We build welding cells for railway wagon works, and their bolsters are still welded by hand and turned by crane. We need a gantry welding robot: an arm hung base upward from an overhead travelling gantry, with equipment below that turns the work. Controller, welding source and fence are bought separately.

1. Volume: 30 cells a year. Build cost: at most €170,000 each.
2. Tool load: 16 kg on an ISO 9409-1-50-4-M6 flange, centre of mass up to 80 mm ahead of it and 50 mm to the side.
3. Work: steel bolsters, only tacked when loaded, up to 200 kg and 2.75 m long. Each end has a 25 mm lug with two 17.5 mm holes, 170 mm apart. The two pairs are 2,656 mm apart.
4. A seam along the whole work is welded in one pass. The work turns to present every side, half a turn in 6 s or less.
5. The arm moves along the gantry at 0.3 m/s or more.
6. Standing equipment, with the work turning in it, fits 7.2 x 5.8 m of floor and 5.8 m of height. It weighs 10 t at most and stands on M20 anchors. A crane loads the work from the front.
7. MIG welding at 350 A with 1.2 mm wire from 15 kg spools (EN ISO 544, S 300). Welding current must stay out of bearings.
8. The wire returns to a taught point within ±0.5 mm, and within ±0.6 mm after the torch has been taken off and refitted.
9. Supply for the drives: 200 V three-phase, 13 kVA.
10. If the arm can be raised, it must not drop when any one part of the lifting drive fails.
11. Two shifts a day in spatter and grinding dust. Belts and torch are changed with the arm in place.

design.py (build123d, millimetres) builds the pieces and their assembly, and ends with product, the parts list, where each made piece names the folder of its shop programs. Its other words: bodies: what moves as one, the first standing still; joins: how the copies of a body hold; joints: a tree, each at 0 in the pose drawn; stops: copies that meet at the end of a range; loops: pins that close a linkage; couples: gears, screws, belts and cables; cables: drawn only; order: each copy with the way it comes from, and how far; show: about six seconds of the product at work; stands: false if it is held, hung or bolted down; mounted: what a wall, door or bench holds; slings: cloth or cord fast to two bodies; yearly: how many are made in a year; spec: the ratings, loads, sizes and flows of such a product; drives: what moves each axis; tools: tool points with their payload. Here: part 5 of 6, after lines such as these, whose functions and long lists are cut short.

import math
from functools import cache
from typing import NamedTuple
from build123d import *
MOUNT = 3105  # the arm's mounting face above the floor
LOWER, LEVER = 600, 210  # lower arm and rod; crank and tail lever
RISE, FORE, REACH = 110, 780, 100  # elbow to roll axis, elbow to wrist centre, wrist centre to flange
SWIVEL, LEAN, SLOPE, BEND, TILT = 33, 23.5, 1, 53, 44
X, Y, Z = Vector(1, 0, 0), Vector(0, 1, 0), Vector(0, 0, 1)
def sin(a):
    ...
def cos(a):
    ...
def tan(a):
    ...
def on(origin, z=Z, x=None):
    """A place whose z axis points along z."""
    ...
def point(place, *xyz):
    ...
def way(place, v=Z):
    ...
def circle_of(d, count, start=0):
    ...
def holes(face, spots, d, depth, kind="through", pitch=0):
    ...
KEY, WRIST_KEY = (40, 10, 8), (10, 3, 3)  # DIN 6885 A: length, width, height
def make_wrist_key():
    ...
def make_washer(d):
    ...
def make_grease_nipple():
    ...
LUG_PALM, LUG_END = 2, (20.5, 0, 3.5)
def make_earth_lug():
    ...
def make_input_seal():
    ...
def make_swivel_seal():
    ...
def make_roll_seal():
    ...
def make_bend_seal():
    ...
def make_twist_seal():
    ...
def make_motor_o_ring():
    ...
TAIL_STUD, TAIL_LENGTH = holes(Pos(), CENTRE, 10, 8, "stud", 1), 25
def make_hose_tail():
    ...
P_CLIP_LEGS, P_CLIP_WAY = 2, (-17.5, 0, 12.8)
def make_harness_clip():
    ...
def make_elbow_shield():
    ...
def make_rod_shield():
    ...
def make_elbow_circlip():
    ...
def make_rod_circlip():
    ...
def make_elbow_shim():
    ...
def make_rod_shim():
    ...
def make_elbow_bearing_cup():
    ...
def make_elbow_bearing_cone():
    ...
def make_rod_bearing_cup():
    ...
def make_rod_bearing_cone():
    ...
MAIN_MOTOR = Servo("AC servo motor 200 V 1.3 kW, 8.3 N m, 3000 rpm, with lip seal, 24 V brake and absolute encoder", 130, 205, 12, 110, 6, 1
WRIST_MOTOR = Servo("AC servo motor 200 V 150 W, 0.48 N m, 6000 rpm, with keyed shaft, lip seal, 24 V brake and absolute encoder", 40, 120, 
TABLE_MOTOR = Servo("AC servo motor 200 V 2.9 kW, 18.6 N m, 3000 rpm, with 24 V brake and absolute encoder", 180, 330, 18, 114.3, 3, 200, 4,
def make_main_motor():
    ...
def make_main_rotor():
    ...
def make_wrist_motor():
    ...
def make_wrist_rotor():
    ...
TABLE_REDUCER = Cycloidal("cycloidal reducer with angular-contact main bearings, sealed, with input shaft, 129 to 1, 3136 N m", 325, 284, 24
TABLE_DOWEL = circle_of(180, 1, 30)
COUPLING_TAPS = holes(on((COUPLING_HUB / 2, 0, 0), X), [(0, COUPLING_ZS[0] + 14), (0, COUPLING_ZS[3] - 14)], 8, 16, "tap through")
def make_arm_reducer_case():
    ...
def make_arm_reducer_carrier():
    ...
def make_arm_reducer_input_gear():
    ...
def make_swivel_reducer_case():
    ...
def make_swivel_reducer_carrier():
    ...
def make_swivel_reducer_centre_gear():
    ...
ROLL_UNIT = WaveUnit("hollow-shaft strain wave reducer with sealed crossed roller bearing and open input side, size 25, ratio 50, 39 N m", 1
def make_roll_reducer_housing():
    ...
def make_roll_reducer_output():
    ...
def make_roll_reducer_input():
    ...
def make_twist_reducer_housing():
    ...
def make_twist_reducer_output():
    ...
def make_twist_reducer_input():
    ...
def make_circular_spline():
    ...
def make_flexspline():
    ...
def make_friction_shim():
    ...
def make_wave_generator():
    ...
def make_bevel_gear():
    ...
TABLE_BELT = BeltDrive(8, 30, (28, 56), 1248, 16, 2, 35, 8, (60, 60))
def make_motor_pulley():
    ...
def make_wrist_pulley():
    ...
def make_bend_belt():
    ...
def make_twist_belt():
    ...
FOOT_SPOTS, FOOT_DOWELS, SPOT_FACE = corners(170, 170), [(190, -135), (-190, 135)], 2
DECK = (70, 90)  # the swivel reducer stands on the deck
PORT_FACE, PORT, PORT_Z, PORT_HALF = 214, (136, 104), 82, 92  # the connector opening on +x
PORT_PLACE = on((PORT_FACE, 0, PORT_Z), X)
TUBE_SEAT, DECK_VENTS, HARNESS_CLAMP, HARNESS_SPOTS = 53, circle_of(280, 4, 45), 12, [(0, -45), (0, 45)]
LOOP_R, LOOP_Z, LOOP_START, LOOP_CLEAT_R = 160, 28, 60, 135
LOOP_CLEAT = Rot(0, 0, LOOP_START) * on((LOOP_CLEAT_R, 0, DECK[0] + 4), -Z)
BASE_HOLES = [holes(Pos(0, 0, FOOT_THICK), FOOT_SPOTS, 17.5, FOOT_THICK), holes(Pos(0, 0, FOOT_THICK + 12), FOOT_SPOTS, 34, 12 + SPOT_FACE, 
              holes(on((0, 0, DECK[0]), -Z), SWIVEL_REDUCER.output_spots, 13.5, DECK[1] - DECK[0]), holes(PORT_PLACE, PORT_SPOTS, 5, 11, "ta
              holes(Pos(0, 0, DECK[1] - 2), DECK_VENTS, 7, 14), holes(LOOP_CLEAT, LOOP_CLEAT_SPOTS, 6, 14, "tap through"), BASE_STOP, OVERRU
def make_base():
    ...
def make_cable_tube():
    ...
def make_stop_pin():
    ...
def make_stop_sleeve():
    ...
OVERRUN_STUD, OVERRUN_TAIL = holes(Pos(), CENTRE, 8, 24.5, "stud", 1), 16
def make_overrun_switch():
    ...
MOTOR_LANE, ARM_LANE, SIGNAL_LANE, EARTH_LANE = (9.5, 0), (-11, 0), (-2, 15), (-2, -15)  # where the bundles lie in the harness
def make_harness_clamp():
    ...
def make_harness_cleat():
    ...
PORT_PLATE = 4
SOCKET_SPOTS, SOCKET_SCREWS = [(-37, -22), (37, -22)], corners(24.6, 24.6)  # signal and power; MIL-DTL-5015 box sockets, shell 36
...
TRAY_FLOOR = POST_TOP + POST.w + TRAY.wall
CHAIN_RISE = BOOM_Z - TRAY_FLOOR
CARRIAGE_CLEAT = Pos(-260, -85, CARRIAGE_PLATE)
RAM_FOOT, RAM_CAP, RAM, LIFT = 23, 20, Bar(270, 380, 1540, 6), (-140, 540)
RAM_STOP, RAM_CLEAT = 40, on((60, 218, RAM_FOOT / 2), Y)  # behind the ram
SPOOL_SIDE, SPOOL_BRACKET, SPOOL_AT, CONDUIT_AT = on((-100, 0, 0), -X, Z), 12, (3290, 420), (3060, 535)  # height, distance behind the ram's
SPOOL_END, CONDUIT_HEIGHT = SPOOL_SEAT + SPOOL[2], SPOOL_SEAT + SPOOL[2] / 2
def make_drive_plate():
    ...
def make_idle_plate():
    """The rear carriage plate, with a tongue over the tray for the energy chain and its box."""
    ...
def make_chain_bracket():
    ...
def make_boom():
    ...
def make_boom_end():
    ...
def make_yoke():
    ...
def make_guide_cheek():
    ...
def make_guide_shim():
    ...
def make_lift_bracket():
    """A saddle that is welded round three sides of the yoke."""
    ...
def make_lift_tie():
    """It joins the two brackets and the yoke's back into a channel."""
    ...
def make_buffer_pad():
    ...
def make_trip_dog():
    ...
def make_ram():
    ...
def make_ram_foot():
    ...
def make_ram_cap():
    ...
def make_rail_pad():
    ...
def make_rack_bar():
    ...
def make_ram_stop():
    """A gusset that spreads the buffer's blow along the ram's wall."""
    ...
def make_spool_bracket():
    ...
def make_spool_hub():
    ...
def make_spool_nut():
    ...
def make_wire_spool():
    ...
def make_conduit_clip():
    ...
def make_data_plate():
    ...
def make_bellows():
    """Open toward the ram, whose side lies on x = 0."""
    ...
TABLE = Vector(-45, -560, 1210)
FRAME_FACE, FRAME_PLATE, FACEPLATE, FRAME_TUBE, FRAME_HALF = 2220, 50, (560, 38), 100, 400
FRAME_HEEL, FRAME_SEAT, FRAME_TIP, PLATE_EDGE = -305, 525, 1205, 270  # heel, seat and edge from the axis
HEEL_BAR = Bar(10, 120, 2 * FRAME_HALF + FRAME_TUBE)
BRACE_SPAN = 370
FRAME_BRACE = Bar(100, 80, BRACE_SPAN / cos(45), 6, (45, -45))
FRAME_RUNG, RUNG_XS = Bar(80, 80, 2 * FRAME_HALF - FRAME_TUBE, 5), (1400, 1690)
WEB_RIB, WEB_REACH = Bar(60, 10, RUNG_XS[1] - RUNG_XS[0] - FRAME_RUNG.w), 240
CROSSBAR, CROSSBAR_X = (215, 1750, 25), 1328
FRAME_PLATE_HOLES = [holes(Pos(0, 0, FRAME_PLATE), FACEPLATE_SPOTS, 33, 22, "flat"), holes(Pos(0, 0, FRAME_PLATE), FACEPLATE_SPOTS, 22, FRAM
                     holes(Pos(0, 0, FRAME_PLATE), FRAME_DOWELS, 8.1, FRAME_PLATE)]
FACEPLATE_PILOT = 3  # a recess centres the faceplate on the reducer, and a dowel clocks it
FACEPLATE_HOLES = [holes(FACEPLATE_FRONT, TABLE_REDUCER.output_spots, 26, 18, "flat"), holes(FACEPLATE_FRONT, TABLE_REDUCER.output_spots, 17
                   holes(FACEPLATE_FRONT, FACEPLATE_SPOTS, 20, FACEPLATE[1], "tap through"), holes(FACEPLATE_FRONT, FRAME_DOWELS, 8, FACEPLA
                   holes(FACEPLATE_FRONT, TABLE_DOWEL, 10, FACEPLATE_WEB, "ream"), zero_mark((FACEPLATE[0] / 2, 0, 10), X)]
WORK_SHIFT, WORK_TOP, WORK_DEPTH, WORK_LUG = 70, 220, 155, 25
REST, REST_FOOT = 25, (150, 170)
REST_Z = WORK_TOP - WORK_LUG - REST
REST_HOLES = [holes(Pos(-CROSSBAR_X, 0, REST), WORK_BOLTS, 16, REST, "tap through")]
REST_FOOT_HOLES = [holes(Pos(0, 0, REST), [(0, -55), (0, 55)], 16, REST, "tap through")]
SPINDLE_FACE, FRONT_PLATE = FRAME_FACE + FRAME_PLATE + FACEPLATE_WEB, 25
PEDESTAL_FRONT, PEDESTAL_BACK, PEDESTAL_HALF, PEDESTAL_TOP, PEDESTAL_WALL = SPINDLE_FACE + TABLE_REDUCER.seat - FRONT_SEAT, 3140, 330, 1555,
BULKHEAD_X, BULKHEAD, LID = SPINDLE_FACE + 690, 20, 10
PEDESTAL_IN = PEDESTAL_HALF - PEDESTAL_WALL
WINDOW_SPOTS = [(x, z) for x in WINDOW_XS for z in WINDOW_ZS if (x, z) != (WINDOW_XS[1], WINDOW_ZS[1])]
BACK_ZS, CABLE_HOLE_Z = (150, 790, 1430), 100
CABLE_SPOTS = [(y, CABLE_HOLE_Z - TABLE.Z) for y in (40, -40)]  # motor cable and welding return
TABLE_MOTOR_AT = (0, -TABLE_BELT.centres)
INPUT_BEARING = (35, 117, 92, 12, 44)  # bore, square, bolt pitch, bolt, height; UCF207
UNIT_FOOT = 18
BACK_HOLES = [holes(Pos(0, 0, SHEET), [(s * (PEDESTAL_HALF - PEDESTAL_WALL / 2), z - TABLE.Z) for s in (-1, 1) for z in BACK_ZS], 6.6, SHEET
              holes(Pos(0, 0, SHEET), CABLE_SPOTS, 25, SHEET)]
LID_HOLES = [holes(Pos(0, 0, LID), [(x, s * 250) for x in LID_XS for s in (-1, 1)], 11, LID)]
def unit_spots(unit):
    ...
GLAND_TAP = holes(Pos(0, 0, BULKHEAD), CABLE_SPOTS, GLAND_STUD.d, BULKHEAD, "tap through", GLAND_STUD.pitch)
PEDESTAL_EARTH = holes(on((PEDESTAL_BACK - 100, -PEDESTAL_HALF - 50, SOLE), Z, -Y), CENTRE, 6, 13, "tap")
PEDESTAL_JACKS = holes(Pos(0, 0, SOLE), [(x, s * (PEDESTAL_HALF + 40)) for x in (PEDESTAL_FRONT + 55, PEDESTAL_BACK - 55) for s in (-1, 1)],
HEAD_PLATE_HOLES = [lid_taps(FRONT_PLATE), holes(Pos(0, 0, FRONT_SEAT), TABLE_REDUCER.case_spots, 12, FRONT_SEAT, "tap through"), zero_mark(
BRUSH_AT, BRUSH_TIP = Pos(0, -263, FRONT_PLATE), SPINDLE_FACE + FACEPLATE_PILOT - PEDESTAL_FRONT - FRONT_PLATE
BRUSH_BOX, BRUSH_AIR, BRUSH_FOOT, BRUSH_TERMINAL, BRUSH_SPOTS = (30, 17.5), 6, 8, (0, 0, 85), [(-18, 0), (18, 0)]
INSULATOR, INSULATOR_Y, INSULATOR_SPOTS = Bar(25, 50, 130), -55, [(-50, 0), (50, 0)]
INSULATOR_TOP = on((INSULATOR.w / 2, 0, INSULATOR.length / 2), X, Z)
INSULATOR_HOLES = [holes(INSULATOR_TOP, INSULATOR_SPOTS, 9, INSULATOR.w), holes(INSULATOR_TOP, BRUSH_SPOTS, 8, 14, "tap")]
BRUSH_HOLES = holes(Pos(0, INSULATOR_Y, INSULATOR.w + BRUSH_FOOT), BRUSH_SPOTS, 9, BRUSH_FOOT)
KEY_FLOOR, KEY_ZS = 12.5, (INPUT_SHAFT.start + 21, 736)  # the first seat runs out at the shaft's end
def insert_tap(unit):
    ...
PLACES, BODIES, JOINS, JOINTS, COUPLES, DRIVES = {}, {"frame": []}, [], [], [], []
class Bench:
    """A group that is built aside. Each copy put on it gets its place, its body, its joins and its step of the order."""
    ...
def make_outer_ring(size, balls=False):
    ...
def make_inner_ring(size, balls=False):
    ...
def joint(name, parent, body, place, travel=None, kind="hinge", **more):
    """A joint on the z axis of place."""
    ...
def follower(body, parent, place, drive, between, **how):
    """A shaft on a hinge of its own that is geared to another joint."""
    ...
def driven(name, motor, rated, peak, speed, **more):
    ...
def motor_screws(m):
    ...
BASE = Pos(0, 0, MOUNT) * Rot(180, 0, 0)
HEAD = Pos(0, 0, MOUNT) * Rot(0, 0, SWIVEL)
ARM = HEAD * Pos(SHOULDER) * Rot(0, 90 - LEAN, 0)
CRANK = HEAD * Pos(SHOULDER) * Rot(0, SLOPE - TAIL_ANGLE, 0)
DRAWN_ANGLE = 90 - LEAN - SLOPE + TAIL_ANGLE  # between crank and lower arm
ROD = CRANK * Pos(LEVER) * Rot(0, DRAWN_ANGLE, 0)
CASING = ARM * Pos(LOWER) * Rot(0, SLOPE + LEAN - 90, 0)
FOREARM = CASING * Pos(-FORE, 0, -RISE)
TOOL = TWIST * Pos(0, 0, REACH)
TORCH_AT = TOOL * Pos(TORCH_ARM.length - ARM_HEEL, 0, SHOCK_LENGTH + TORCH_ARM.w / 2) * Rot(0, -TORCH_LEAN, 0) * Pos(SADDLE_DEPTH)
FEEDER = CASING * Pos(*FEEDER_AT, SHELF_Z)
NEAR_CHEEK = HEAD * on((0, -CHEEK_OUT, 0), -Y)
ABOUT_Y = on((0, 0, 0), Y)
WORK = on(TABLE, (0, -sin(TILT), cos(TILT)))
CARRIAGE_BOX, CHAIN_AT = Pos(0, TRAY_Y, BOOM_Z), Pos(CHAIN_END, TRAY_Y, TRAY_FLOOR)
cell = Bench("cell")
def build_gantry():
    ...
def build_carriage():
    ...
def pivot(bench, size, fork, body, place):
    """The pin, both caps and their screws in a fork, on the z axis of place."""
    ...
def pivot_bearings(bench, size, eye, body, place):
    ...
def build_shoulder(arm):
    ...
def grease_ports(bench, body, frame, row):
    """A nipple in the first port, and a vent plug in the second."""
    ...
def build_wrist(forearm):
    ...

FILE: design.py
def build_upper_arm(arm):
    upper, roll, axis = Bench("upper arm"), Bench("roll drive"), CASING * ROLL_FRAME
    casing = upper.put("Elbow casing", "casing", CASING)
    pivot_bearings(upper, "Elbow", casing, "lower arm", CASING * ABOUT_Y)
    upper.put("Grease nipple", "casing", CASING * ELBOW_GREASE[1].places[0], Z, 12)
    upper.put("Elbow cable clamp", "casing", CASING * CASING_ENTRY, Z, 40)
    upper.screws("casing", CASING, ENTRY_TAPS, 5, 20, ENTRY_CLAMP[2])
    roll.put("Roll seal", "casing", axis * Pos(0, 0, ROLL_HOUSING.inner[0][1]), press=roll.put("Roll housing", "casing", axis))
    grease_ports(roll, "casing", axis, ROLL_GREASE[1])
    gears, seat = Bench("roll reducer"), axis * Pos(0, 0, ROLL_SEAT)
    spin = seat * Rot(0, 0, ROLL_MOTOR_ANGLE + 180 / ROLL_GEAR.teeth)
    _, output, shaft = gears.unit([("Roll reducer housing", "casing", seat), ("Roll reducer output", "forearm", seat), ("Roll reducer input", "roll input", spin)])
    wheel = gears.put("Roll gear", "roll input", place := spin * Pos(0, 0, ROLL_PINION.start - ROLL_SEAT), -Z)
    gears.screws("roll input", place, ROLL_GEAR_HOLES[0], 3, 12)
    roll.fit(gears, way(axis), 80)
    roll.screws("casing", axis, ROLL_HOUSING_HOLES[2], 4, 16, ROLL_UNIT.thick)
    drive, motor = Bench("roll motor"), axis * ROLL_MOTOR
    servo = drive.unit([("Wrist motor", "casing", motor), ("Wrist rotor", "roll rotor", place := motor * Rot(0, 0, -45))])
    mate = drive.put("Roll pinion", "roll rotor", place)
    drive.set_screw("roll rotor", place, ROLL_PINION_HOLES[0], 5, WRIST_MOTOR.shaft / 2)
    roll.fit(drive, -way(axis), 40)
    roll.screws("casing", motor, motor_screws(WRIST_MOTOR), 4, 12)
    upper.fit(roll, way(axis), 140)
    upper.screws("casing", axis, ROLL_HOUSING_HOLES[0], 6, 25, -ROLL_HOUSING_HOLES[0].depth, clear=65)
    flange, place = Bench("roll flange"), axis * Pos(0, 0, ROLL_FACE)
    flange.put("Roll liner", "forearm", place, -Z, 30, press=flange.put("Roll flange", "forearm", place))
    upper.fit(flange, way(axis), 110)
    upper.screws("forearm", place, ROLL_FLANGE_HOLES[0], 4, 25)
    joint("elbow pivot", "lower arm", "casing", CASING * ABOUT_Y, [DRAWN_ANGLE - a for a in INCLUDED[::-1]], after={"swivel": -SWIVEL})
    joint("roll", "casing", "forearm", seat, (-180, 180))
    follower("roll input", "casing", seat, "roll", [shaft, output], ratio=-50, unit=True)
    follower("roll rotor", "casing", motor, "roll input", [mate, wheel], ratio=-ROLL_GEAR.teeth / ROLL_PINION.teeth)
    driven("roll", servo, 35, 98, 330)  # 0.48 N m x 2.1 x 50 x 0.7; no seal drags on the fast hollow shaft

    forearm = Bench("forearm")
    forearm.put("Forearm", "forearm", FOREARM)
    build_wrist(forearm)
    for s in (-1, 1):
        forearm.put("Cover gasket", "forearm", rim := FOREARM * on((0, s * RIM_Y, 0), Y * s))
        forearm.put("Side cover", "forearm", place := rim * Pos(0, 0, GASKET_FITTED))
        forearm.screws("forearm", place, SIDE_COVER_HOLES[0], 4, 12, kind="Button screw")
    upper.fit(forearm, way(axis), 60)
    upper.screws("forearm", FOREARM, holes(NECK_SEAT, NECK_SPOTS, 9, 0), 8, 30, sidestep=60)
    cover = upper.put("Casing cover", "casing", CASING, way(SPLIT))
    upper.screws("casing", CASING, CASING_HOLES[1], 5, 16, COVER_SEAT)
    upper.put("Lead grommet", "casing", CASING * SPLIT * Pos(*LEAD_AT, LEAD_HEIGHT), snap=cover)
    upper.put("Power lamp", "casing", CASING * CASING_HOLES[2].places[0])
    fit_box(upper, "Outlet box", "casing", CASING * NEAR_PAD * Pos(*OUTLET_AT), OUTLET, 10)
    arm.put("Hub grommet", "lower arm", ARM * HUB_ENTRY.places[0], Z, 45, snap="Lower arm-1")
    for stop, switch in zip(LINK_STOPS, LINK_SWITCHES):
        fit_box(arm, "Limit switch", "lower arm", ARM * switch, LIMIT_SWITCH, 10)
        arm.put("Link buffer", "lower arm", ARM * stop, Z, 20)
    arm.put("Harness guide", "lower arm", ARM, X, 200)
    arm.screws("lower arm", ARM, LOWER_HOLES[2], 5, 16, LINER_WALL, clear=130)
    arm.fit(upper, way(ARM, X), 150)
    pivot(arm, "Elbow", "Lower arm-1", "lower arm", CASING * ABOUT_Y)

    link, ends = Bench("link rod"), (("crank", ROD * ABOUT_Y), ("casing", ROD * Pos(LOWER) * ABOUT_Y))
    eye = link.put("Link rod", "rod", ROD)
    for body, place in ends:
        pivot_bearings(link, "Rod", eye, body, place)
    for mouth in ROD_GREASE[1].places:
        link.put("Grease nipple", "rod", ROD * mouth, Z, 20)
    arm.fit(link, way(CRANK, X), 120)
    for fork, (body, place) in zip(("Crank-1", casing), ends):
        pivot(arm, "Rod", fork, body, place)
    joint("rod pivot", "crank", "rod", ROD * ABOUT_Y)
    for ties, body, place, held in ((("Arm tie", "Fork tie", "Near fork tie"), "lower arm", ARM, "Lower arm-1"), (("Upper rod tie", "Lower rod tie"), "rod", ROD, eye)):
        for tie in ties:
            JOINS.append([name := arm.enter(tie, body, place), held, "tie"])
            arm.steps.append({"put": [name], "in_place": "tied"})


def fit_box(bench, piece, body, place, size, screw=8):
    bench.put(piece, body, place)
    bench.screws(body, place, box_holes(size)[0], 4, screw, clear=size[2])


def fit_cleat(bench, body, place):
    bench.put("Cable cleat", body, place)
    bench.screws(body, place, CLEAT_HOLES, 6, 70)

def dress(arm):
    """Connectors, the fittings on the head, wire feeder and torch."""
    port, panel_place = Bench("connector plate"), BASE * PORT_PLACE
    port.put("Connector plate", "ram", panel_place)
    for piece, spot in zip(("Signal connector", "Base connector"), SOCKET_SPOTS):
        port.put(piece, "ram", panel_place * Pos(*spot, PORT_PLATE))
    port.screws("ram", panel_place, PORT_PLATE_HOLES[2], 4, 10, SOCKET_FLANGE)
    inside = panel_place * Pos(0, BOARD_AT) * Rot(180, 0, 0)
    for spot in BOARD_SPOTS:
        port.put("Standoff", "ram", inside * Pos(*spot), Z, 15)
    port.put("Battery board", "ram", inside * Pos(0, 0, STANDOFF))
    port.screws("ram", inside, holes(Pos(), BOARD_SPOTS, 3, 0), 3, 6, STANDOFF + BOARD[2])
    arm.fit(port, X, 60)
    arm.screws("ram", panel_place, PORT_PLATE_HOLES[0], 5, 12)
    for piece, table in (("Service plate", SERVICE_PLATE_HOLES), ("Valve plate", VALVE_PLATE_HOLES)):
        arm.put(piece, "head", NEAR_CHEEK, Z, 220)
        arm.screws("head", NEAR_CHEEK, table[0], 6, 12)
    for piece, at, size in (("Junction box", JUNCTION_AT, JUNCTION), ("Relay", RELAY_AT, RELAY), ("Gas valve", VALVE_AT, VALVE), ("Touch sense unit", SENSOR_AT, SENSOR)):
        fit_box(arm, piece, "head", NEAR_CHEEK * Pos(*at, BOX_PLATE), size)
    for mouth in VALVE_PORTS.places:
        arm.put("Hose tail", "head", PLACES["Gas valve"][0] * mouth, Z, 9)
    arm.put("Motor guard", "head", HEAD * GUARD_PLACE * on((0, 14 - GUARD.foot, GUARD.thickness), -Z, Y), -Z)
    arm.screws("head", HEAD, GUARD_TAPS, 5, 12, GUARD.thickness)
    gas, dial = Bench("gas regulator"), HEAD * GAUGE_PLACE * Pos(-GAUGE_DROP, 0, STRAP)
    gas.put("Gauge strap", "head", HEAD * GAUGE_PLACE)
    gas.put("Gas regulator", "head", dial)
    gas.put("Gauge", "head", dial, X, 20)
    gas.screws("head", dial, REGULATOR_TAPS, 5, 16, STRAP)
    arm.fit(gas, way(dial), 100)
    arm.screws("head", HEAD, GAUGE_TAPS, 5, 16, STRAP)
    cell.fit(arm, -Z, 200)
    cell.screws("ram", BASE, BASE_HOLES[0], 16, 45, -SPOT_FACE, "Hexagon bolt", sidestep=60)

    feeder, shelf = Bench("wire feeder"), CASING * Pos(0, 0, SHELF_Z)
    feeder.put("Feeder shelf", "casing", shelf)
    feeder.put("Wire feeder", "casing", FEEDER)
    feeder.screws("casing", FEEDER, FEEDER_TAPS, 6, 16, SHELF)
    feeder.put("Cable post", "casing", post := shelf * Pos(*POST_AT))
    feeder.screws("casing", post, CABLE_POST_HOLES[0], 6, 16, SHELF)
    clip = feeder.put("Torch cable clip", "casing", post * CABLE_POST_HOLES[1].places[0], Z, 60)
    feeder.put("Torch cable sleeve", "casing", FEEDER, -X, clamp=clip)
    cell.fit(feeder, way(CASING, Y), 100)
    cell.screws("casing", shelf, SHELF_HOLES[2], 8, 25)
    cell.put("Shock sensor", "flange", TOOL)
    cell.screws("flange", TOOL, SHOCK_HOLES[0], 6, 20)
    holder, clamp = Bench("torch arm"), Bench("torch clamp")
    bar = holder.put("Torch arm", "flange", bracket := TOOL * on((-ARM_HEEL, 0, SHOCK_LENGTH + TORCH_ARM.w / 2), X, -Z))
    for locating, clocking in (row.places for row in TORCH_ARM_HOLES[2:]):
        holder.dowel("flange", bracket * locating, 4, 16, 10, bar)
        holder.put("Diamond pin", "flange", bracket * clocking * Pos(0, 0, -COLLAR_DEPTH), press=bar)
    cell.fit(holder, way(TOOL), 80)
    cell.screws("flange", bracket, TORCH_ARM_HOLES[0], 6, 30)
    collar = clamp.put("Torch clamp", "flange", TORCH_AT)
    clamp.dowel("flange", TORCH_AT * CLAMP_HOLES[5].places[0], 4, 16, 10, collar)
    cell.fit(clamp, way(TORCH_AT, X), 80)
    cell.screws("flange", TORCH_AT, CLAMP_HOLES[1], 6, 25, clear=55)
    JOINS.append([collar, cell.put("Torch body", "flange", TORCH_AT, Z, 200), "clamp"])
    cell.screws("flange", TORCH_AT, CLAMP_HOLES[2], 6, 45)
    cell.put("Torch neck", "flange", TORCH_AT, Z, 20)
    cell.put("Torch nozzle", "flange", TORCH_AT * NOZZLE, Z, 20)


def pedestal_drive(name, s, across, axis):
    """Servo, belt, shaft and reducer."""
    rotor, shaft, nose, motor = f"{name} rotor", f"{name} input", across * Pos(0, 0, SPINDLE_FACE), across * Pos(*TABLE_MOTOR_AT, BULKHEAD_X)
    servo = cell.unit([("Positioner motor", "frame", motor), ("Positioner rotor", rotor, motor)], -Z, 100)
    cell.screws("frame", motor, motor_screws(TABLE_MOTOR), 12, 60, sidestep=60)
    behind = holes(Pos(0, 0, BULKHEAD), TABLE_MOTOR.spots, 12, 0)
    lift = cell.washers("frame", motor, behind, 12)
    for mouth in behind.places:
        cell.put("Lock nut", "frame", motor * mouth * Pos(0, 0, lift), Z, 130)
    _, output, gear = cell.unit([("Positioner reducer case", "frame", nose), ("Positioner reducer carrier", "table", axis * Pos(0, 0, SPINDLE_FACE)), ("Positioner reducer input", shaft, nose)])
    cell.screws("frame", across * Pos(0, 0, PEDESTAL_FRONT), HEAD_PLATE_HOLES[1], 12, 60, TABLE_REDUCER.back - TABLE_REDUCER.seat, clear=80)
    unit = across * on((0, 0, BULKHEAD_X), -Z, Y)
    cell.unit([("Input bearing housing", "frame", unit), ("Input bearing insert", shaft, unit)])
    cell.screws("frame", unit, holes(Pos(), unit_spots(INPUT_BEARING), 12, 0), 12, 35, UNIT_FOOT, clear=40)
    keys = [nose * on((KEY_FLOOR, 0, z), X, Z) for z in KEY_ZS]
    cell.put("Input coupling", shaft, nose)
    cell.put("Parallel key", shaft, keys[0], X, 100)
    cell.put("Input shaft", shaft, nose, Z, 750)
    cell.put("Parallel key", shaft, keys[1], Z, 30)
    cell.set_screw(shaft, nose, COUPLING_TAPS, 8, KEY_FLOOR + KEY[2])
    cell.set_screw(shaft, unit, insert_tap(INPUT_BEARING), 8, 17.5)
    pulleys = []
    for k, (piece, body, place) in enumerate((("Positioner motor pulley", rotor, motor), ("Positioner pulley", shaft, across * Pos(0, 0, BULKHEAD_X)))):
        pulleys.append(cell.put(piece, body, place := place * Pos(0, 0, BULKHEAD + 4), Z, 130))
        cell.set_screw(body, place, TABLE_BELT.tap(k), 8, KEY_FLOOR + KEY[2])
    loop = cell.put("Positioner belt", "frame", motor * Pos(0, 0, BULKHEAD + 4 + TABLE_BELT.middle) * Rot(0, 0, 90), Z, 130)
    if s < 0:
        joint("positioner", "frame", "table", on(nose.position, X), (-180 - TILT, 180 - TILT), after={"lift": LIFT[1] - RUN_OUT, "shoulder": 60})
    follower(shaft, "frame", across * Pos(0, 0, BULKHEAD_X), "positioner", [gear, output], ratio=129 * s, unit=True)
    follower(rotor, "frame", motor, shaft, pulleys, belt=loop)
    driven("positioner", servo, 3100, 7800, 45)  # the reducer's rating; 18.6 N m x 2 ahead of it


def build_pedestal(s):
    """The headstock (s = -1) or its twin, the tailstock, with its faceplate and frame."""
    name, at = "Headstock" if s < 0 else "Tailstock", on((TABLE.X, TABLE.Y, 0), Z, X * s)
    across, axis = at * on((0, 0, TABLE.Z), X), on(TABLE, X * s, way(WORK, Y))
    sole = cell.put("Pedestal sole", "frame", at)
    walls = [cell.put(f"Headstock {part}", "frame", across * Pos(0, 0, x), Y, weld=sole) for part, x in (("plate", PEDESTAL_FRONT), ("bulkhead", BULKHEAD_X))]
    cell.put("Pedestal side", "frame", at * on((0, -PEDESTAL_IN, 0), -Y), weld=[sole, *walls])
    cell.put("Window side" if s < 0 else "Pedestal side", "frame", at * on((0, PEDESTAL_HALF, 0), -Y), -Z, weld=[sole, *walls])
    if s < 0:
        cell.put("Window frame", "frame", at * on((0, PEDESTAL_HALF + SHEET, 0), -Y), -Z)
        cell.screws("frame", at, holes(on((0, PEDESTAL_HALF + SHEET, 0), Y), [(x, -z) for x, z in WINDOW_SPOTS], 6, 0), 6, 12)
    brush = across * Pos(0, 0, PEDESTAL_FRONT) * BRUSH_AT
    cell.put("Brush insulator", "frame", place := brush * Pos(0, INSULATOR_Y, INSULATOR.w) * INSULATOR_TOP.inverse(), X)
    cell.screws("frame", place, INSULATOR_HOLES[0], 8, 40, washer=True)
    cell.put("Earth brush", "frame", brush)
    cell.screws("frame", brush, BRUSH_HOLES, 8, 20, clear=60)
    pedestal_drive("positioner" if s < 0 else "tailstock", s, across, axis)
    for mouth in GLAND_TAP.places:
        cell.put("Cable gland", "frame", across * Pos(0, 0, BULKHEAD_X) * mouth, Z, 130)
    cell.earth("frame", at, PEDESTAL_EARTH)
    cell.screws("frame", at, PEDESTAL_JACKS, 16, 40, 40 - SOLE, "Set screw")
    door = cell.put("Pedestal back", "frame", back := across * Pos(0, 0, PEDESTAL_BACK))
    for mouth in BACK_HOLES[1].places:
        cell.put("Door grommet", "frame", back * mouth, Z, 25, snap=door)
    cell.screws("frame", back, BACK_HOLES[0], 6, 12)
    cell.put("Pedestal lid", "frame", lid := at * Pos(0, 0, PEDESTAL_TOP))
    cell.screws("frame", lid, LID_HOLES[0], 10, 25)
    hub, face = Bench(f"{name.lower()} faceplate"), axis * on((0, 0, SPINDLE_FACE + FACEPLATE_PILOT), -Z)
    disc = hub.put("Faceplate", "table", face)
    hub.dowel("table", face * on((*TABLE_DOWEL[0], FACEPLATE_PILOT), -Z), 10, 32, 20, disc)
    for mouth in FACEPLATE_HOLES[3].places:
        hub.dowel("table", face * mouth, 8, 32, 20, disc)
    cell.fit(hub, way(face), 80)
    cell.screws("table", face, FACEPLATE_HOLES[0], 16, 40, -FACEPLATE_HOLES[0].depth, clear=30)

    frame, middle = Bench(f"{name.lower()} frame"), FRAME_SEAT + FRAME_TUBE / 2
    root = frame.put("Frame plate", "table", foot := face * Pos(0, 0, FACEPLATE[1]))
    legs, arms = [], []
    for y in (-FRAME_HALF, FRAME_HALF):
        legs.append(frame.put("Frame leg", "table", axis * on((FRAME_HEEL, y, FRAME_FACE - FRAME_TUBE / 2), X, Z), -X, weld=root))
        arms.append(frame.put("Frame arm", "table", axis * Pos(middle, y, FRAME_TIP), X, 120, weld=legs[-1]))
        frame.put("Frame cap", "table", axis * Pos(middle, y, FRAME_FACE), weld=arms[-1])
        brace = axis * on((FRAME_SEAT - BRACE_SPAN, y, FRAME_FACE - FRAME_TUBE), (1, 0, -1))
        strut = frame.put("Frame brace", "table", brace, -X, weld=[legs[-1], arms[-1]])
        if s > 0:
            frame.put("Lifting eye", "table", brace * on((-FRAME_BRACE.w / 2, -10, FRAME_BRACE.length - 75), Y, -X), X, weld=strut)
    rungs = [frame.put("Frame rung", "table", axis * on((middle, -FRAME_RUNG.length / 2, x), Y), X, 120, weld=arms) for x in RUNG_XS]
    frame.put("Heel bar", "table", axis * on((FRAME_HEEL - HEEL_BAR.w / 2, -HEEL_BAR.length / 2, FRAME_FACE + FRAME_PLATE - HEEL_BAR.h / 2), Y), -X, weld=[root, *legs])
    for k in (-1, 1):
        web = frame.put("Frame web", "table", axis * on((middle - 5, 0, sum(RUNG_XS) / 2), X, Z * -k), weld=rungs)
        frame.put("Web rib", "table", axis * Pos(middle, k * (WEB_REACH + WEB_RIB.h / 2), RUNG_XS[0] + FRAME_RUNG.w / 2), X, weld=[web, *rungs])
    crossbar = frame.put("Crossbar", "table", axis * on((FRAME_SEAT, 0, CROSSBAR_X), -X, Z), weld=arms)
    for k, tube in zip((-1, 1), arms):
        frame.put("Frame gusset", "table", axis * on((FRAME_SEAT, k * (FRAME_HALF + FRAME_TUBE / 2), FRAME_TIP + 40 - 5 * k), Z * k), X, weld=[crossbar, tube])
    rest = Bench(f"{name.lower()} rest")
    shoe = WORK * on((s * CROSSBAR_X, FRAME_SEAT - CROSSBAR[2] - REST, REST_Z + REST / 2), Y)
    rest.put("Work rest", "table", WORK * Pos(s * CROSSBAR_X, 0, REST_Z), -Y, weld=rest.put("Rest foot", "table", shoe))
    frame.fit(rest, -way(shoe), 80)
    frame.screws("table", shoe, REST_FOOT_HOLES[0], 16, 50, CROSSBAR[2], washer=True)
    cell.fit(frame, way(foot), 100)
    cell.screws("table", foot, FRAME_PLATE_HOLES[0], 20, 60, -FRAME_PLATE_HOLES[0].depth, clear=130, sidestep=-150)


build_gantry()
build_carriage()
arm = Bench("arm")
build_shoulder(arm)
build_upper_arm(arm)
dress(arm)
build_pedestal(-1)
build_pedestal(1)
cell.put("Bolster", "table", WORK, -Y, 700)
for end in (-1, 1):
    cell.screws("table", WORK * Pos(end * CROSSBAR_X, 0, REST_Z), REST_HOLES[0], 16, 45, WORK_LUG, "Hexagon bolt")


# ---------------------------------------------------------------- cables and hoses; a station is x, y, z and a heading
CABLES, BLACK, PALE, EARTH = [], "black rubber", "#c9c6bd rubber", "#8fb02a plastic"


def run(body, frame, *stations, shift=(0, 0), flat=False):
    """A cable's stations on one body; shift moves it across to its place in a bundle, which lies level if flat."""
    places = [frame * on(s[:3], s[3], Vector(s[3]).cross(Z) if flat else X if abs(Vector(s[3]).normalized().Y) > 0.95 else Y) * Pos(*shift) for s in stations]
    return [[body, [round(v, 1) for v in p.position], [round(v, 3) for v in way(p)]] for p in places]


def bends(radius, *corners):
    """Stations round the corners of a polyline, all on one radius; its two ends only give the headings."""
    corners, stations = [Vector(c) for c in corners], []
    for a, b, c in zip(corners, corners[1:], corners[2:]):
        u, v = (b - a).normalized(), (c - b).normalized()
        turn, inward = u.get_angle(v), (v - u * u.dot(v)).normalized()
        start, steps = b - u * radius * tan(turn / 2), math.ceil(turn / 35)
        runs_on = bool(stations) and (start - Vector(stations[-1][:3])).length < radius / 12
        for t in (turn * k / steps for k in range(runs_on, steps + 1)):
            stations.append((*(start + (u * sin(t) + inward * (1 - cos(t))) * radius), u * cos(t) + inward * sin(t)))
    return stations


def cable(d, finish, *runs):
    CABLES.append({"d": d, "finish": finish, "through": [station for stations in runs for station in stations]})


def plug(body, piece, copy):
    """The last station of a motor's cable."""
    motor = {"Main motor": MAIN_MOTOR, "Wrist motor": WRIST_MOTOR, "Positioner motor": TABLE_MOTOR}[piece]
    return run(body, PLACES[piece][copy - 1], (*motor.socket, -X))


def at_socket(k, shift=(0, 0)):
    """Behind the signal (0) or the power connector."""
    y, z = SOCKET_SPOTS[k]
    return run("ram", BASE, (PORT_FACE + PORT_PLATE + SOCKET.start, y, PORT_Z + z, -X), shift=shift)


def through_swivel(lane, shift=(0, 0), socket=None):
    """From a connector through the cleat, once round above the deck, and down the cable tube to the head's clamp."""
    shift = (lane[0] + shift[0], lane[1] + shift[1])
    way_in = [] if socket is None else at_socket(socket, shift) + run("ram", BASE, (130, 55 + 10 * socket, 38 + 6 * socket, (-0.6, 0.8, -0.2)), shift=shift, flat=True)
    loop = [(r * cos(a), r * sin(a), LOOP_Z, (-sin(a), cos(a), 0)) for a, r in zip(range(LOOP_START, 301, 60), [LOOP_CLEAT_R] + 4 * [LOOP_R])]
    return [*way_in, *run("ram", BASE, *loop, (120, -65, LOOP_Z, Y), (50, 0, LOOP_Z - 5, -X), shift=shift, flat=True), *run("ram", BASE, (0, 0, DECK[0] + 3, Z), shift=shift),
            *run("head", HEAD * Rot(180, 0, 0), (0, 0, HARNESS_CLAMP - MOTOR_SEAT, Z), shift=shift)]


def into_arm(shift, socket):
    """On through the head's clip, and in a loop beside the far cheek that is long enough for the shoulder's whole range."""
    return [*through_swivel(ARM_LANE, (-shift[0], -shift[1]), socket), *run("head", HEAD, (0, 50, -300, (0, 0.6, -1)), (*point(HEAD_CLIP.places[0], *P_CLIP_WAY), (-1, 0, -1)), *SHOULDER_LOOP, shift=shift),
            *run("lower arm", ARM, *((*point(HUB_ENTRY.places[0], 0, 0, z), -way(HUB_ENTRY.places[0])) for z in (1, -HUB_ENTRY.depth)), shift=shift)]


def through_arm(shift, socket):
    """And loose along the lower arm, in waves that pay out and take back what the elbow draws; up through the guide and into the casing's clamp."""
    return [*into_arm(shift, socket), *run("lower arm", ARM, *ELBOW_LOOP, shift=shift),
            *run("casing", CASING, *((*point(CASING_ENTRY, 0, 0, z), -way(CASING_ENTRY)) for z in (ENTRY_CLAMP[2], -ENTRY_WAY[1])), shift=shift)]


def along_the_chain(y, ends=0):
    """Along the tray, up round the energy chain's bend, which rolls at half the carriage's speed, and back to the carriage."""
    r = CHAIN_RISE / 2
    bend = [(-CHAIN_RUN - r * sin(a), y, CHAIN_HIGH / 2 + r - r * cos(a), (-cos(a), 0, sin(a))) for a in (0, 90, 180)]
    return run("frame", CHAIN_AT, (ends, y, CHAIN_HIGH / 2, -X), *bend) + run("carriage", CHAIN_AT, (ends, y, CHAIN_HIGH / 2 + CHAIN_RISE, X))


def down_the_ram(lane):
    """From the carriage's box through its cleat, and with slack for the lift to the cleat on the ram's foot."""
    across, x = Pos(CLEAT_WAYS[lane][0], 0, CLEAT_HEIGHT / 2), CARRIAGE_CLEAT.position.X
    return [*run("carriage", Pos(0, 0, BOOM_Z) * across, (0, TRAY_Y + BOX_FRONT, 0, -Y), (x, 2300, 0, -Y), (x, 1120, 0, -Y), (x, 900, -230, (0, -0.2, -1))),
            *run("ram", Pos(0, 0, MOUNT) * RAM_CLEAT * across, (0, -240, 130, (0, 1, -1.6)), (0, -40, 0, Y), (0, 15, 0, Y))]


def in_cleat(lane, along):
    """A point on the line of one way through the head's cleat."""
    return point(HEAD_CLEAT, CLEAT_WAYS[lane][0], along, CLEAT_HEIGHT / 2)


def round_the_swivel(lane, *onward):
    """On in a hanging loop, long enough to follow the head round either way, through the cleat on its far cheek, and round the corners of the shoulder's loop."""
    x = CLEAT_WAYS[lane][0]
    loop = [(260 - x, 250 - 1.5 * x, -480), (280 - x, 270 - 1.5 * x, x - 670), (160 - x, 120, x - 670), in_cleat(lane, -190), in_cleat(lane, 55)]
    return [*down_the_ram(lane), *run("head", HEAD, *bends(CABLE_BEND, *loop, *onward))]


def from_lug(body, copy):
    return run(body, PLACES["Earth lug"][copy - 1], (*LUG_END, X))


def to_lug(body, copy):
    return run(body, PLACES["Earth lug"][copy - 1], (*LUG_END, -X))


MOTOR_BUNDLE, ARM_BUNDLE = circle_of(12, 3, 90), [(0, 0), *circle_of(12.6, 6)]
LAMP_LEAD, LINK_LEAD = ((ARM_BUNDLE[3][0] + x, ARM_BUNDLE[3][1]) for x in (-1.5, 1.5))
SHOULDER_LOOP = [(-105, 78, -435, (-1, 0, -0.2)), (-160, 78, -380, Z), (-215, 78, -316, -X), (-275, 76, -385, -Z)]
CABLE_BEND, CONDUIT_BEND = 66, 165
ELBOW_LOOP = bends(CABLE_BEND, HUB_ENTRY.places[0].position, (0, -7, 0), (100, 60, -40), (220, -60, -40), (340, 60, -40), (412, 0, -40), (480, 0, -40), (550, 0, 72), (LOWER, 0, 71))
BOX_FRONT, BOX_SIDE = -SERVICE_BOX[1] / 2, -SERVICE_BOX[0] / 2
cable(56, BLACK, run("frame", Pos(), (TOWERS[1], TRAY_Y + 700, 20, -Y), (TOWERS[1], TRAY_Y + 420, 300, Z), (TOWERS[1], TRAY_Y + 420, POST_TOP, Z),
                     (TOWERS[1] - 250, TRAY_Y + 230, TRAY_FLOOR + 140, (-1, -1, 0)), (700, TRAY_Y, TRAY_FLOOR + 40, -X), (-BOX_SIDE, TRAY_Y, TRAY_FLOOR + 40, -X)))
for y, d in CHAIN_LEADS:
    cable(d, BLACK, along_the_chain(y, BOX_SIDE - CHAIN_END))
for s in (-1, 1):
    cable(CHAIN_HIGH, "black plastic", along_the_chain(s * (CHAIN_HALF - CHAIN_HIGH / 2)))
cable(12, BLACK, run("carriage", CARRIAGE_BOX, (-15, BOX_FRONT, 58, -Y)), plug("carriage", "Main motor", 1))
cable(12, BLACK, run("carriage", CARRIAGE_BOX, (15, BOX_FRONT, 58, -Y), (400, -1300, 200, -Y)), plug("carriage", "Main motor", 2))
cable(6, BLACK, run("carriage", CARRIAGE_BOX, (-40, BOX_FRONT, 58, -Y), (-200, -1300, 200, -Y)), run("carriage", PLACES["Lift brake housing"][0], (-100, 0, sum(BRAKE_ZS) / 2, X)))
cable(5, BLACK, run("carriage", CARRIAGE_BOX, (-60, BOX_FRONT, 58, -Y), (-290, -1300, 200, -Y)), run("carriage", PLACES["Lift brake housing"][0], (-BRAKE_ENCODER[0] / 2, 0, BRAKE_ZS[0] - BRAKE_ENCODER[1] / 2, X)))
cable(4, BLACK, run("carriage", CARRIAGE_BOX, (-80, BOX_FRONT, 20, -Y), (-80, -330, -47, -Y), (-70, -535, -47, -Y)), run("carriage", PLACES["Limit switch"][0], (-LIMIT_SWITCH[0] / 2, 0, 7, X)))
cable(4, BLACK, run("carriage", CARRIAGE_BOX, (40, BOX_FRONT, 58, -Y), (195, -1300, 160, -Y), (195, -2860, 320, -Y)), run("carriage", PLACES["Limit switch"][1], (LIMIT_SWITCH[0] / 2, 0, 7, -X)))
for lane, (y, z), bulge in zip((0, 1), SOCKET_SPOTS, (0, 24)):
    cable(BASE_CABLE, BLACK, down_the_ram(lane), run("ram", Pos(0, 0, MOUNT), (215, 235 - bulge, -190 - bulge, (1, -0.4, 0)), (345 + bulge, 115 - 2 * bulge, -110, (0, -1, 0.7))),
          run("ram", BASE, (PORT_FACE + PORT_PLATE + SOCKET.outer[-1][1], y, PORT_Z + z, -X)))
cable(10, BLACK, through_swivel(MOTOR_LANE, MOTOR_BUNDLE[0], 1), run("head", HEAD, (40, -70, -315, (1, -0.4, -0.4)), (190, -76, -340, X), (255, -38, -355, Y)), plug("head", "Main motor", 3))
for s, shift, copy in zip((1, -1), MOTOR_BUNDLE[1:], (4, 5)):
    x, z = MOTOR_WAY
    cable(10, BLACK, through_swivel(MOTOR_LANE, shift, 1), run("head", HEAD, (-45, s * 25 - 5, -300, (-1, s, -0.5)), (x, s * 82, z + 55, -Z), (x, s * 125, z, Y * s), (x, s * 145, z, Y * s),
                                                            (x, s * 240, z, Y * s), (-145, s * 290, -436, (-1, s, 0))), plug("head", "Main motor", copy))
cable(12, BLACK, at_socket(0, (0, -14)), run("ram", BASE, (150, 40, 60, (-0.3, 1, 0))), run("ram", BASE * LOOP_CLEAT, (0, 10, 18, -Y)))  # the six encoders' cores part from their cables at the cleat
cable(6, BLACK, through_arm(ARM_BUNDLE[1], 1), run("casing", CASING, (58, -12, -62, (-1, -0.3, -0.3))), plug("casing", "Wrist motor", 1))
for y, copy, shift in ((-30, 2, ARM_BUNDLE[4]), (30, 3, ARM_BUNDLE[0])):
    lane, past = math.copysign(3.5, y), [(285, y, 32, -X)] * (y < 0)
    cable(6, BLACK, through_arm(shift, 1), run("casing", CASING, (10, lane - 2, -RISE, -X), (CASING_FRONT, lane, -RISE, -X)),
          run("forearm", FOREARM, (NECK_END - 15, lane, 0, -X), (420, y / 2, 0, -X), *past), plug("forearm", "Wrist motor", copy))

cable(3, BLACK, through_arm(LAMP_LEAD, 0), run("casing", CASING, (LAMP_AT[0], -45, LAMP_AT[1], -Y), (LAMP_AT[0], LAMP_STUD.depth - LUG_HALF, LAMP_AT[1], -Y)))
cable(3, BLACK, into_arm(LINK_LEAD, 0), run("lower arm", ARM, (60, 42, -8, X), (165, 30, -45, X), (213, 36, -22, Z)),
      run("lower arm", ARM * LINK_SWITCHES[0], (-2, 0, -SWITCH_WAY, Z), (-2, 0, 0, Z)))
cable(3, BLACK, run("lower arm", ARM * LINK_SWITCHES[0], (2, 0, 0, -Z), (2, 0, -SWITCH_WAY, -Z)), run("lower arm", ARM * LINK_SWITCHES[1], (0, 0, -36, Z), (0, 0, 0, Z)))
GROMMET = CASING * SPLIT * Pos(*LEAD_AT, LEAD_HEIGHT)
PALE_RUNS = ([(10, 20, -232, -X), (-130, 85, -150, (-0.3, 0.6, 1)), (-135, 120, 10, Z), (-103, 165, 55, X)],
             [(10, 35, -218, -X), (-118, 95, -145, (-0.3, 0.6, 1)), (-122, 118, 10, Z), (-103, 158, 45, X)],
             [(270, 10, -243, X), (360, 40, -160, Z), (270, 90, -15, (-1, 0.5, 0.8)), (53, 170, 55, -X)])
for shift, socket, spot, stations in zip((ARM_BUNDLE[2], ARM_BUNDLE[5], ARM_BUNDLE[6]), (1, 0, 0), circle_of(7.2, 3), PALE_RUNS):
    cable(6, PALE, through_arm(shift, socket), run("casing", CASING, (120, 0, -70, (1, 0, -0.4)), shift=spot), run("casing", GROMMET, (0, 0, -16, Z), (0, 0, 28, Z), shift=spot), run("casing", CASING, *stations))
cable(6, BLACK, through_swivel(SIGNAL_LANE, socket=0),
      run("head", HEAD, (-110, -50, -310, (-1, -0.4, -0.3)), (SIGNAL_WAY[0], -110, SIGNAL_WAY[1], -Y), (SIGNAL_WAY[0], -CHEEK_OUT - BOX_PLATE, SIGNAL_WAY[1], -Y)))
cable(3, "red plastic", at_socket(0, (-16, -10)), run("ram", BASE, (176, -44, 92, Z), (PORT_FACE - STANDOFF - BOARD[2], BOARD_PLUG, PORT_Z + BOARD_AT, X)))
for start, end in (((-170, -376, 40, Y), (-118, -340, 40, X)), ((-165, -402, 30, X), (-145, -402, 30, X)), ((-265, -388, 30, -X), (-283, -408, 30, -Y))):
    cable(5, BLACK, run("head", NEAR_CHEEK, start, end))
cable(12, "#3a3638 rubber", run("head", HEAD, (-165, -240, -440, X), (-20, -170, -500, (0.3, 0.4, -1)), (-48, -210, -645, (0, -1.1, -1))), run("rod", ROD, (210, -350, -130, (0.5, -0.3, 1))),
      run("casing", CASING, (190, -205, 210, (0.25, 1, -1)), (146, -100, 66, (-0.3, 0, -1)), (OUTLET_AT[0], -LUG_HALF - 11, OUTLET_AT[1] + OUTLET[1] / 2, -Z)))
REGULATOR, (VALVE_IN, VALVE_OUT) = PLACES["Gas regulator"][0], PLACES["Hose tail"]
cable(GAS_HOSE, BLACK, down_the_ram(2), run("head", HEAD, (260, 170, -690, -Z), (235, 90, -780, (-0.3, -1, 0)), (215, 10, -660, Z), (195, -50, -560, (-0.3, -1, 0)),
                                            (175, -115, -620, -Z), (160, -178, -685, (-0.25, -1, 0))), run("head", REGULATOR, (-118, 0, 17, X)))
cable(GAS_HOSE, "white plastic", run("head", REGULATOR, (-60, 17, 17, Y)), run("head", HEAD, (34, -228, -319, (-1, 0, 1)), (-60, -226, -250, -X)), run("head", VALVE_IN, (0, 0, TAIL_LENGTH, -Z), (0, 0, 9, -Z)))
cable(GAS_HOSE, "#4f9be0 plastic", run("head", VALVE_OUT, (0, 0, 9, Z), (0, 0, TAIL_LENGTH, Z)), run("head", HEAD, (-35, -240, -256, X), (58, -225, -353, (0.5, 0.3, -1)), (225, -85, -543, (1, 0.5, -0.8))),
      run("casing", CASING, (469, 100, 276, -Z), (287, 190, 90, (-1, 0, -0.3)), (53, 215, 70, -X)))
# Behind the arm, conduit, sense lead and welding cable each hang in a loop that lets it wind under the shoulder to the end of its range
cable(WIRE_CONDUIT, BLACK, run("ram", PLACES["Conduit clip"][0], (25, 0, CONDUIT_HEIGHT, -X), (-10, 0, CONDUIT_HEIGHT, -X)),
      run("head", HEAD, *bends(CONDUIT_BEND, (150, 555, -150), (350, 620, -880), in_cleat(0, -300), in_cleat(0, 240), (-70, 640, -290),
                               *(point(HEAD.inverse() * FEEDER, x, 0, WIRE_HEIGHT) for x in (410, 0)))), run("casing", FEEDER, (98, 0, WIRE_HEIGHT, -X)))
cable(1.2, "copper", run("ram", PLACES["Conduit clip"][0], (SPOOL_AT[0] - CONDUIT_AT[0], 19, CONDUIT_HEIGHT, -X), (25, 0, CONDUIT_HEIGHT, -X)))
cable(SENSE_LEAD, BLACK, round_the_swivel(4, (-122, 220, -308), (55, 370, -990), (70, 155, -990), (50, 160, -690), *(point(HEAD.inverse() * ROD, x, ROD_HALF + 5.1, 12) for x in (160, 270))),
      run("rod", ROD, (270, ROD_HALF + 5.1, 12, X), (430, ROD_HALF + 5.1, 6, X)),
      run("casing", CASING, *bends(45, (150, 30, 160), (290, 125, -40), (260, 150, -190), (165, 140, -190), (150, 125, 73), (53, 160, 73))), run("casing", FEEDER, (78, -30, 125, -X)))
cable(WELD_CABLE, "#35302f rubber", round_the_swivel(3, (-99, 188, -326), (24, 288, -900), (-115, 236, -900), (-150, 236, -712), *(point(HEAD.inverse() * ARM, x, 92.5, -36) for x in (128, 245))),
      run("lower arm", ARM, (245, 92.5, -36, X), (400, 98, -36, (1, 0.05, 0)), (FORK_TIE_AT[0], 112.7, FORK_TIE_AT[1], (1, 0.1, 0))), run("casing", FEEDER, (0, -37, 34, (0.4, 1, -0.55))))
cable(TORCH_CABLE, "#3f4a55 rubber", run("casing", FEEDER, (*SLEEVE_WAY[0], -X), *bends(SLEEVE_BEND, *SLEEVE_WAY), (*SLEEVE_WAY[2], (-1, 0, -tan(SLEEVE_DROOP)))),
      run("forearm", FOREARM, (-20, 140, -75, -X), (-125, 95, 40, Z)),
      run("flange", TORCH_AT, (0, 0, TORCH_REAR, Z)))
cable(5, "#a8807c rubber", run("casing", FEEDER, (-78, 20, 100, -X), (-240, 20, 76, -X), (-420, 25, 102, -X)), run("forearm", FOREARM, (150, 212, 10, (-1, -0.2, -0.7)), (-10, 120, -120, (-1, -0.6, 0))),
      run("flange", TOOL, (0, 36, 45, -Y)))
for copy, s in enumerate((-1, 1), 1):  # each pedestal's motor cable and welding return
    back = on((TABLE.X + s * PEDESTAL_BACK, TABLE.Y, 0), Z, X * s)
    supply, weld = (run("frame", back, (400, y, 8, -X), (35, y, CABLE_HOLE_Z, -X), (-190, y, CABLE_HOLE_Z, -X)) for y, _ in CABLE_SPOTS)
    cable(16, BLACK, supply, run("frame", back, (-370, 230, 600, Z)), plug("frame", "Positioner motor", copy))
    cable(16, BLACK, weld, run("frame", back, (-560, -200, 500, Z)), run("frame", PLACES["Earth brush"][copy - 1], (*BRUSH_TERMINAL, -Z)))
for copy in (1, 2, 7, 8):
    cable(EARTH_LEAD, EARTH, from_lug("frame", copy), run("frame", PLACES["Earth lug"][copy - 1], (60, 0, LUG_END[2], X), (200, 500, 3 - SOLE, Y)))  # towers and pedestals
cable(EARTH_LEAD, EARTH, from_lug("carriage", 3), run("carriage", CARRIAGE_BOX, (-BOX_SIDE, 0, 6, -X)))
cable(EARTH_LEAD, EARTH, down_the_ram(5), run("ram", Pos(0, 0, MOUNT), (100, 222, -70, X)), to_lug("ram", 5))
cable(EARTH_LEAD, EARTH, from_lug("ram", 4), through_swivel(EARTH_LANE), run("head", HEAD, (0, 30, -262, (-1, 0.6, 0)), (-105, 10, -245, Z)), to_lug("head", 6))
for switch, z in zip(PLACES["Overrun switch"], (0, 5)):
    cable(4, BLACK, at_socket(0, (-20, z)), run("ram", BASE, (130, -110, 50 + z, (-0.7, -0.7, 0)), (0, -170, 50 + z, -X), (-85, -115, 32 + z, (-0.7, 0.7, 0))), run("ram", switch, (0, 0, OVERRUN_TAIL, -Z)))

if __name__ == "__main__":
    def copies(name, piece):
        return [place * piece for place in PLACES[name]]

    assembly = Compound(children=[
        *copies("Tower sole", make_tower_sole()),  # Tower sole
        *copies("Plinth side", make_plinth_side()),  # Plinth side
        *copies("Plinth front", make_plinth_front()),  # Plinth front
        *copies("Plinth back", make_plinth_back()),  # Plinth back
        *copies("Plinth top", make_plinth_top()),  # Plinth top
        *copies("Post", make_post()),  # Post
        *copies("Cross tube", make_cross_tube()),  # Cross tube
        *copies("Cross tie", make_cross_tie()),  # Cross tie
        *copies("Side tie", make_side_tie()),  # Side tie
        *copies("Side tube", make_side_tube()),  # Side tube
        *copies("Cap tube", make_cap_tube()),  # Cap tube
        *copies("Tower gusset", make_tower_gusset()),  # Tower gusset
        *copies("Cap plate", make_cap_plate()),  # Cap plate
        *copies("Earth lug", make_earth_lug()),  # Earth lug
        *copies("Foot flange", make_foot_flange()),  # Foot flange
        *copies("Beam web", make_beam_web()),  # Beam web
        *copies("Rail flange", make_rail_flange()),  # Rail flange
        *copies("End stop", make_end_stop()),  # End stop
        *copies("Washer M16", make_washer(16)),  # Washer M16
        *copies("Rail bed", make_rail_bed()),  # Rail bed
        *copies("Grout", make_grout()),  # Grout
        *copies("Travel rail", make_travel_rail()),  # Travel rail
        *copies("Guide block", make_guide_block()),  # Guide block
        *copies("Rail plug", make_rail_plug()),  # Rail plug
        *copies("Buffer", make_buffer()),  # Buffer
        *copies("Trip dog", make_trip_dog()),  # Trip dog
        *copies("Travel rack", make_travel_rack()),  # Travel rack
        *copies("Hood", make_hood()),  # Hood
        *copies("Hood end", make_hood_end()),  # Hood end
        *copies("Hood angle", make_hood_angle()),  # Hood angle
        *copies("Cable tray", make_cable_tray()),  # Cable tray
        *copies("Service box", make_service_box()),  # Service box
        *copies("Boom", make_boom()),  # Boom
        *copies("Yoke", make_yoke()),  # Yoke
        *copies("Boom end", make_boom_end()),  # Boom end
        *copies("Guide cheek", make_guide_cheek()),  # Guide cheek
        *copies("Buffer pad", make_buffer_pad()),  # Buffer pad
        *copies("Drive plate", make_drive_plate()),  # Drive plate
        *copies("Idle plate", make_idle_plate()),  # Idle plate
        *copies("Lift bracket", make_lift_bracket()),  # Lift bracket
        *copies("Lift tie", make_lift_tie()),  # Lift tie
        *copies("Limit switch", make_limit_switch()),  # Limit switch
        *copies("Cable cleat", make_cable_cleat()),  # Cable cleat
        *copies("Guide shim", make_guide_shim()),  # Guide shim
        *copies("Chain bracket", make_chain_bracket()),  # Chain bracket
        *copies("Gearbox housing", make_gearbox_housing()),  # Gearbox housing
        *copies("Gearbox output", make_gearbox_output()),  # Gearbox output
        *copies("Gearbox input", make_gearbox_input()),  # Gearbox input
        *copies("Rack pinion", make_rack_pinion()),  # Rack pinion
        *copies("Pinion cap", make_pinion_cap()),  # Pinion cap
        *copies("Main motor", make_main_motor()),  # Main motor
        *copies("Main rotor", make_main_rotor()),  # Main rotor
        *copies("Ram", make_ram()),  # Ram
        *copies("Ram foot", make_ram_foot()),  # Ram foot
        *copies("Rail pad", make_rail_pad()),  # Rail pad
        *copies("Rack bar", make_rack_bar()),  # Rack bar
        *copies("Ram stop", make_ram_stop()),  # Ram stop
        *copies("Spool bracket", make_spool_bracket()),  # Spool bracket
        *copies("Spool hub", make_spool_hub()),  # Spool hub
        *copies("Wire spool", make_wire_spool()),  # Wire spool
        *copies("Spool nut", make_spool_nut()),  # Spool nut
        *copies("Conduit clip", make_conduit_clip()),  # Conduit clip
        *copies("Lift rack", make_lift_rack()),  # Lift rack
        *copies("Data plate", make_data_plate()),  # Data plate
        *copies("Lift rail", make_lift_rail()),  # Lift rail
        *copies("Ram cap", make_ram_cap()),  # Ram cap
        *copies("Bellows", make_bellows()),  # Bellows
        *copies("Lift brake housing", make_lift_brake_housing()),  # Lift brake housing
        *copies("Lift brake rotor", make_lift_brake_rotor()),  # Lift brake rotor
        *copies("Head", make_head()),  # Head
        *copies("Swivel seal", make_swivel_seal()),  # Swivel seal
        *copies("Swivel reducer case", make_swivel_reducer_case()),  # Swivel reducer case
        *copies("Swivel reducer carrier", make_swivel_reducer_carrier()),  # Swivel reducer carrier
        *copies("Swivel reducer centre gear", make_swivel_reducer_centre_gear()),  # Swivel reducer centre gear
        *copies("Base", make_base()),  # Base
        *copies("Cable tube", make_cable_tube()),  # Cable tube
        *copies("Stop pin", make_stop_pin()),  # Stop pin
        *copies("Stop sleeve", make_stop_sleeve()),  # Stop sleeve
        *copies("Link buffer", make_link_buffer()),  # Link buffer
        *copies("Overrun switch", make_overrun_switch()),  # Overrun switch
        *copies("Swivel pinion", make_swivel_pinion()),  # Swivel pinion
        *copies("Motor O-ring", make_motor_o_ring()),  # Motor O-ring
        *copies("Grease nipple", make_grease_nipple()),  # Grease nipple
        *copies("Harness cleat", make_harness_cleat()),  # Harness cleat
        *copies("Harness clamp", make_harness_clamp()),  # Harness clamp
        *copies("Harness clip", make_harness_clip()),  # Harness clip
        *copies("Cheek grommet", make_cheek_grommet()),  # Cheek grommet
        *copies("Lower arm", make_lower_arm()),  # Lower arm
        *copies("Arm reducer case", make_arm_reducer_case()),  # Arm reducer case
        *copies("Arm reducer carrier", make_arm_reducer_carrier()),  # Arm reducer carrier
        *copies("Motor adapter", make_motor_adapter()),  # Motor adapter
        *copies("Input seal", make_input_seal()),  # Input seal
        *copies("Arm reducer input gear", make_arm_reducer_input_gear()),  # Arm reducer input gear
        *copies("Crank", make_crank()),  # Crank
        *copies("Elbow casing", make_elbow_casing()),  # Elbow casing
        *copies("Elbow spacer", make_elbow_spacer()),  # Elbow spacer
        *copies("Elbow circlip", make_elbow_circlip()),  # Elbow circlip
        *copies("Elbow bearing cup", make_elbow_bearing_cup()),  # Elbow bearing cup
        *copies("Elbow bearing cone", make_elbow_bearing_cone()),  # Elbow bearing cone
        *copies("Elbow shield", make_elbow_shield()),  # Elbow shield
        *copies("Harness guide", make_harness_guide()),  # Harness guide
        *copies("Roll housing", make_roll_housing()),  # Roll housing
        *copies("Roll seal", make_roll_seal()),  # Roll seal
        *copies("Roll reducer housing", make_roll_reducer_housing()),  # Roll reducer housing
        *copies("Roll reducer output", make_roll_reducer_output()),  # Roll reducer output
        *copies("Roll reducer input", make_roll_reducer_input()),  # Roll reducer input
        *copies("Roll gear", make_roll_gear()),  # Roll gear
        *copies("Wrist motor", make_wrist_motor()),  # Wrist motor
        *copies("Wrist rotor", make_wrist_rotor()),  # Wrist rotor
        *copies("Roll pinion", make_roll_pinion()),  # Roll pinion
        *copies("Roll flange", make_roll_flange()),  # Roll flange
        *copies("Roll liner", make_roll_liner()),  # Roll liner
        *copies("Forearm", make_forearm()),  # Forearm
        *copies("Wrist housing", make_wrist_housing()),  # Wrist housing
        *copies("Bend bearing outer ring", make_outer_ring(BEND_BEARING, balls=True)),  # Bend bearing outer ring
        *copies("Bend bearing inner ring", make_inner_ring(BEND_BEARING, balls=True)),  # Bend bearing inner ring
        *copies("Cheek bearing outer ring", make_outer_ring(CHEEK_BEARING, balls=True)),  # Cheek bearing outer ring
        *copies("Cheek bearing inner ring", make_inner_ring(CHEEK_BEARING, balls=True)),  # Cheek bearing inner ring
        *copies("Tip bearing outer ring", make_outer_ring(TIP_BEARING)),  # Tip bearing outer ring
        *copies("Tip bearing inner ring", make_inner_ring(TIP_BEARING)),  # Tip bearing inner ring
        *copies("Twist reducer housing", make_twist_reducer_housing()),  # Twist reducer housing
        *copies("Twist reducer output", make_twist_reducer_output()),  # Twist reducer output
        *copies("Twist reducer input", make_twist_reducer_input()),  # Twist reducer input
        *copies("Twist hub", make_twist_hub()),  # Twist hub
        *copies("Bevel gear", make_bevel_gear()),  # Bevel gear
        *copies("Tool flange", make_tool_flange()),  # Tool flange
        *copies("Bend cartridge", make_bend_cartridge()),  # Bend cartridge
        *copies("Friction shim", make_friction_shim()),  # Friction shim
        *copies("Flexspline", make_flexspline()),  # Flexspline
        *copies("Circular spline", make_circular_spline()),  # Circular spline
        *copies("Bend shaft", make_bend_shaft()),  # Bend shaft
        *copies("Wave generator", make_wave_generator()),  # Wave generator
        *copies("Shaft bearing outer ring", make_outer_ring(SHAFT_BEARING)),  # Shaft bearing outer ring
        *copies("Shaft bearing inner ring", make_inner_ring(SHAFT_BEARING)),  # Shaft bearing inner ring
        *copies("Bend cap", make_bend_cap()),  # Bend cap
        *copies("Bend seal", make_bend_seal()),  # Bend seal
        *copies("Twist seal", make_twist_seal()),  # Twist seal
        *copies("Wrist key", make_wrist_key()),  # Wrist key
        *copies("Twist shaft", make_twist_shaft()),  # Twist shaft
        *copies("Twist cartridge", make_twist_cartridge()),  # Twist cartridge
        *copies("Cartridge shim", make_cartridge_shim()),  # Cartridge shim
        *copies("Motor plate", make_motor_plate()),  # Motor plate
        *copies("Motor pulley", make_motor_pulley()),  # Motor pulley
        *copies("Washer M4", make_washer(4)),  # Washer M4
        *copies("Washer M8", make_washer(8)),  # Washer M8
        *copies("Wrist pulley", make_wrist_pulley()),  # Wrist pulley
        *copies("Bend belt", make_bend_belt()),  # Bend belt
        *copies("Twist belt", make_twist_belt()),  # Twist belt
        *copies("Cover gasket", make_cover_gasket()),  # Cover gasket
        *copies("Side cover", make_side_cover()),  # Side cover
        *copies("Casing cover", make_casing_cover()),  # Casing cover
        *copies("Lead grommet", make_lead_grommet()),  # Lead grommet
        *copies("Power lamp", make_power_lamp()),  # Power lamp
        *copies("Outlet box", make_outlet_box()),  # Outlet box
        *copies("Hub grommet", make_hub_grommet()),  # Hub grommet
        *copies("Elbow cable clamp", make_elbow_cable_clamp()),  # Elbow cable clamp
        *copies("Elbow pin", make_elbow_pin()),  # Elbow pin
        *copies("Elbow shim", make_elbow_shim()),  # Elbow shim
        *copies("Elbow cap", make_elbow_cap()),  # Elbow cap
        *copies("Link rod", make_link_rod()),  # Link rod
        *copies("Rod spacer", make_rod_spacer()),  # Rod spacer
        *copies("Rod circlip", make_rod_circlip()),  # Rod circlip
        *copies("Rod bearing cup", make_rod_bearing_cup()),  # Rod bearing cup
        *copies("Rod bearing cone", make_rod_bearing_cone()),  # Rod bearing cone
        *copies("Rod shield", make_rod_shield()),  # Rod shield
        *copies("Rod pin", make_rod_pin()),  # Rod pin
        *copies("Rod shim", make_rod_shim()),  # Rod shim
        *copies("Rod cap", make_rod_cap()),  # Rod cap
        *copies("Arm tie", make_arm_tie()),  # Arm tie
        *copies("Fork tie", make_fork_tie()),  # Fork tie
        *copies("Near fork tie", make_near_fork_tie()),  # Near fork tie
        *copies("Upper rod tie", make_upper_rod_tie()),  # Upper rod tie
        *copies("Lower rod tie", make_lower_rod_tie()),  # Lower rod tie
        *copies("Connector plate", make_connector_plate()),  # Connector plate
        *copies("Signal connector", make_signal_connector()),  # Signal connector
        *copies("Base connector", make_base_connector()),  # Base connector
        *copies("Standoff", make_standoff()),  # Standoff
        *copies("Battery board", make_battery_board()),  # Battery board
        *copies("Service plate", make_service_plate()),  # Service plate
        *copies("Valve plate", make_valve_plate()),  # Valve plate
        *copies("Junction box", make_junction_box()),  # Junction box
        *copies("Relay", make_relay()),  # Relay
        *copies("Gas valve", make_gas_valve()),  # Gas valve
        *copies("Touch sense unit", make_touch_sense_unit()),  # Touch sense unit
        *copies("Hose tail", make_hose_tail()),  # Hose tail
        *copies("Motor guard", make_motor_guard()),  # Motor guard
        *copies("Gauge strap", make_gauge_strap()),  # Gauge strap
        *copies("Gas regulator", make_gas_regulator()),  # Gas regulator
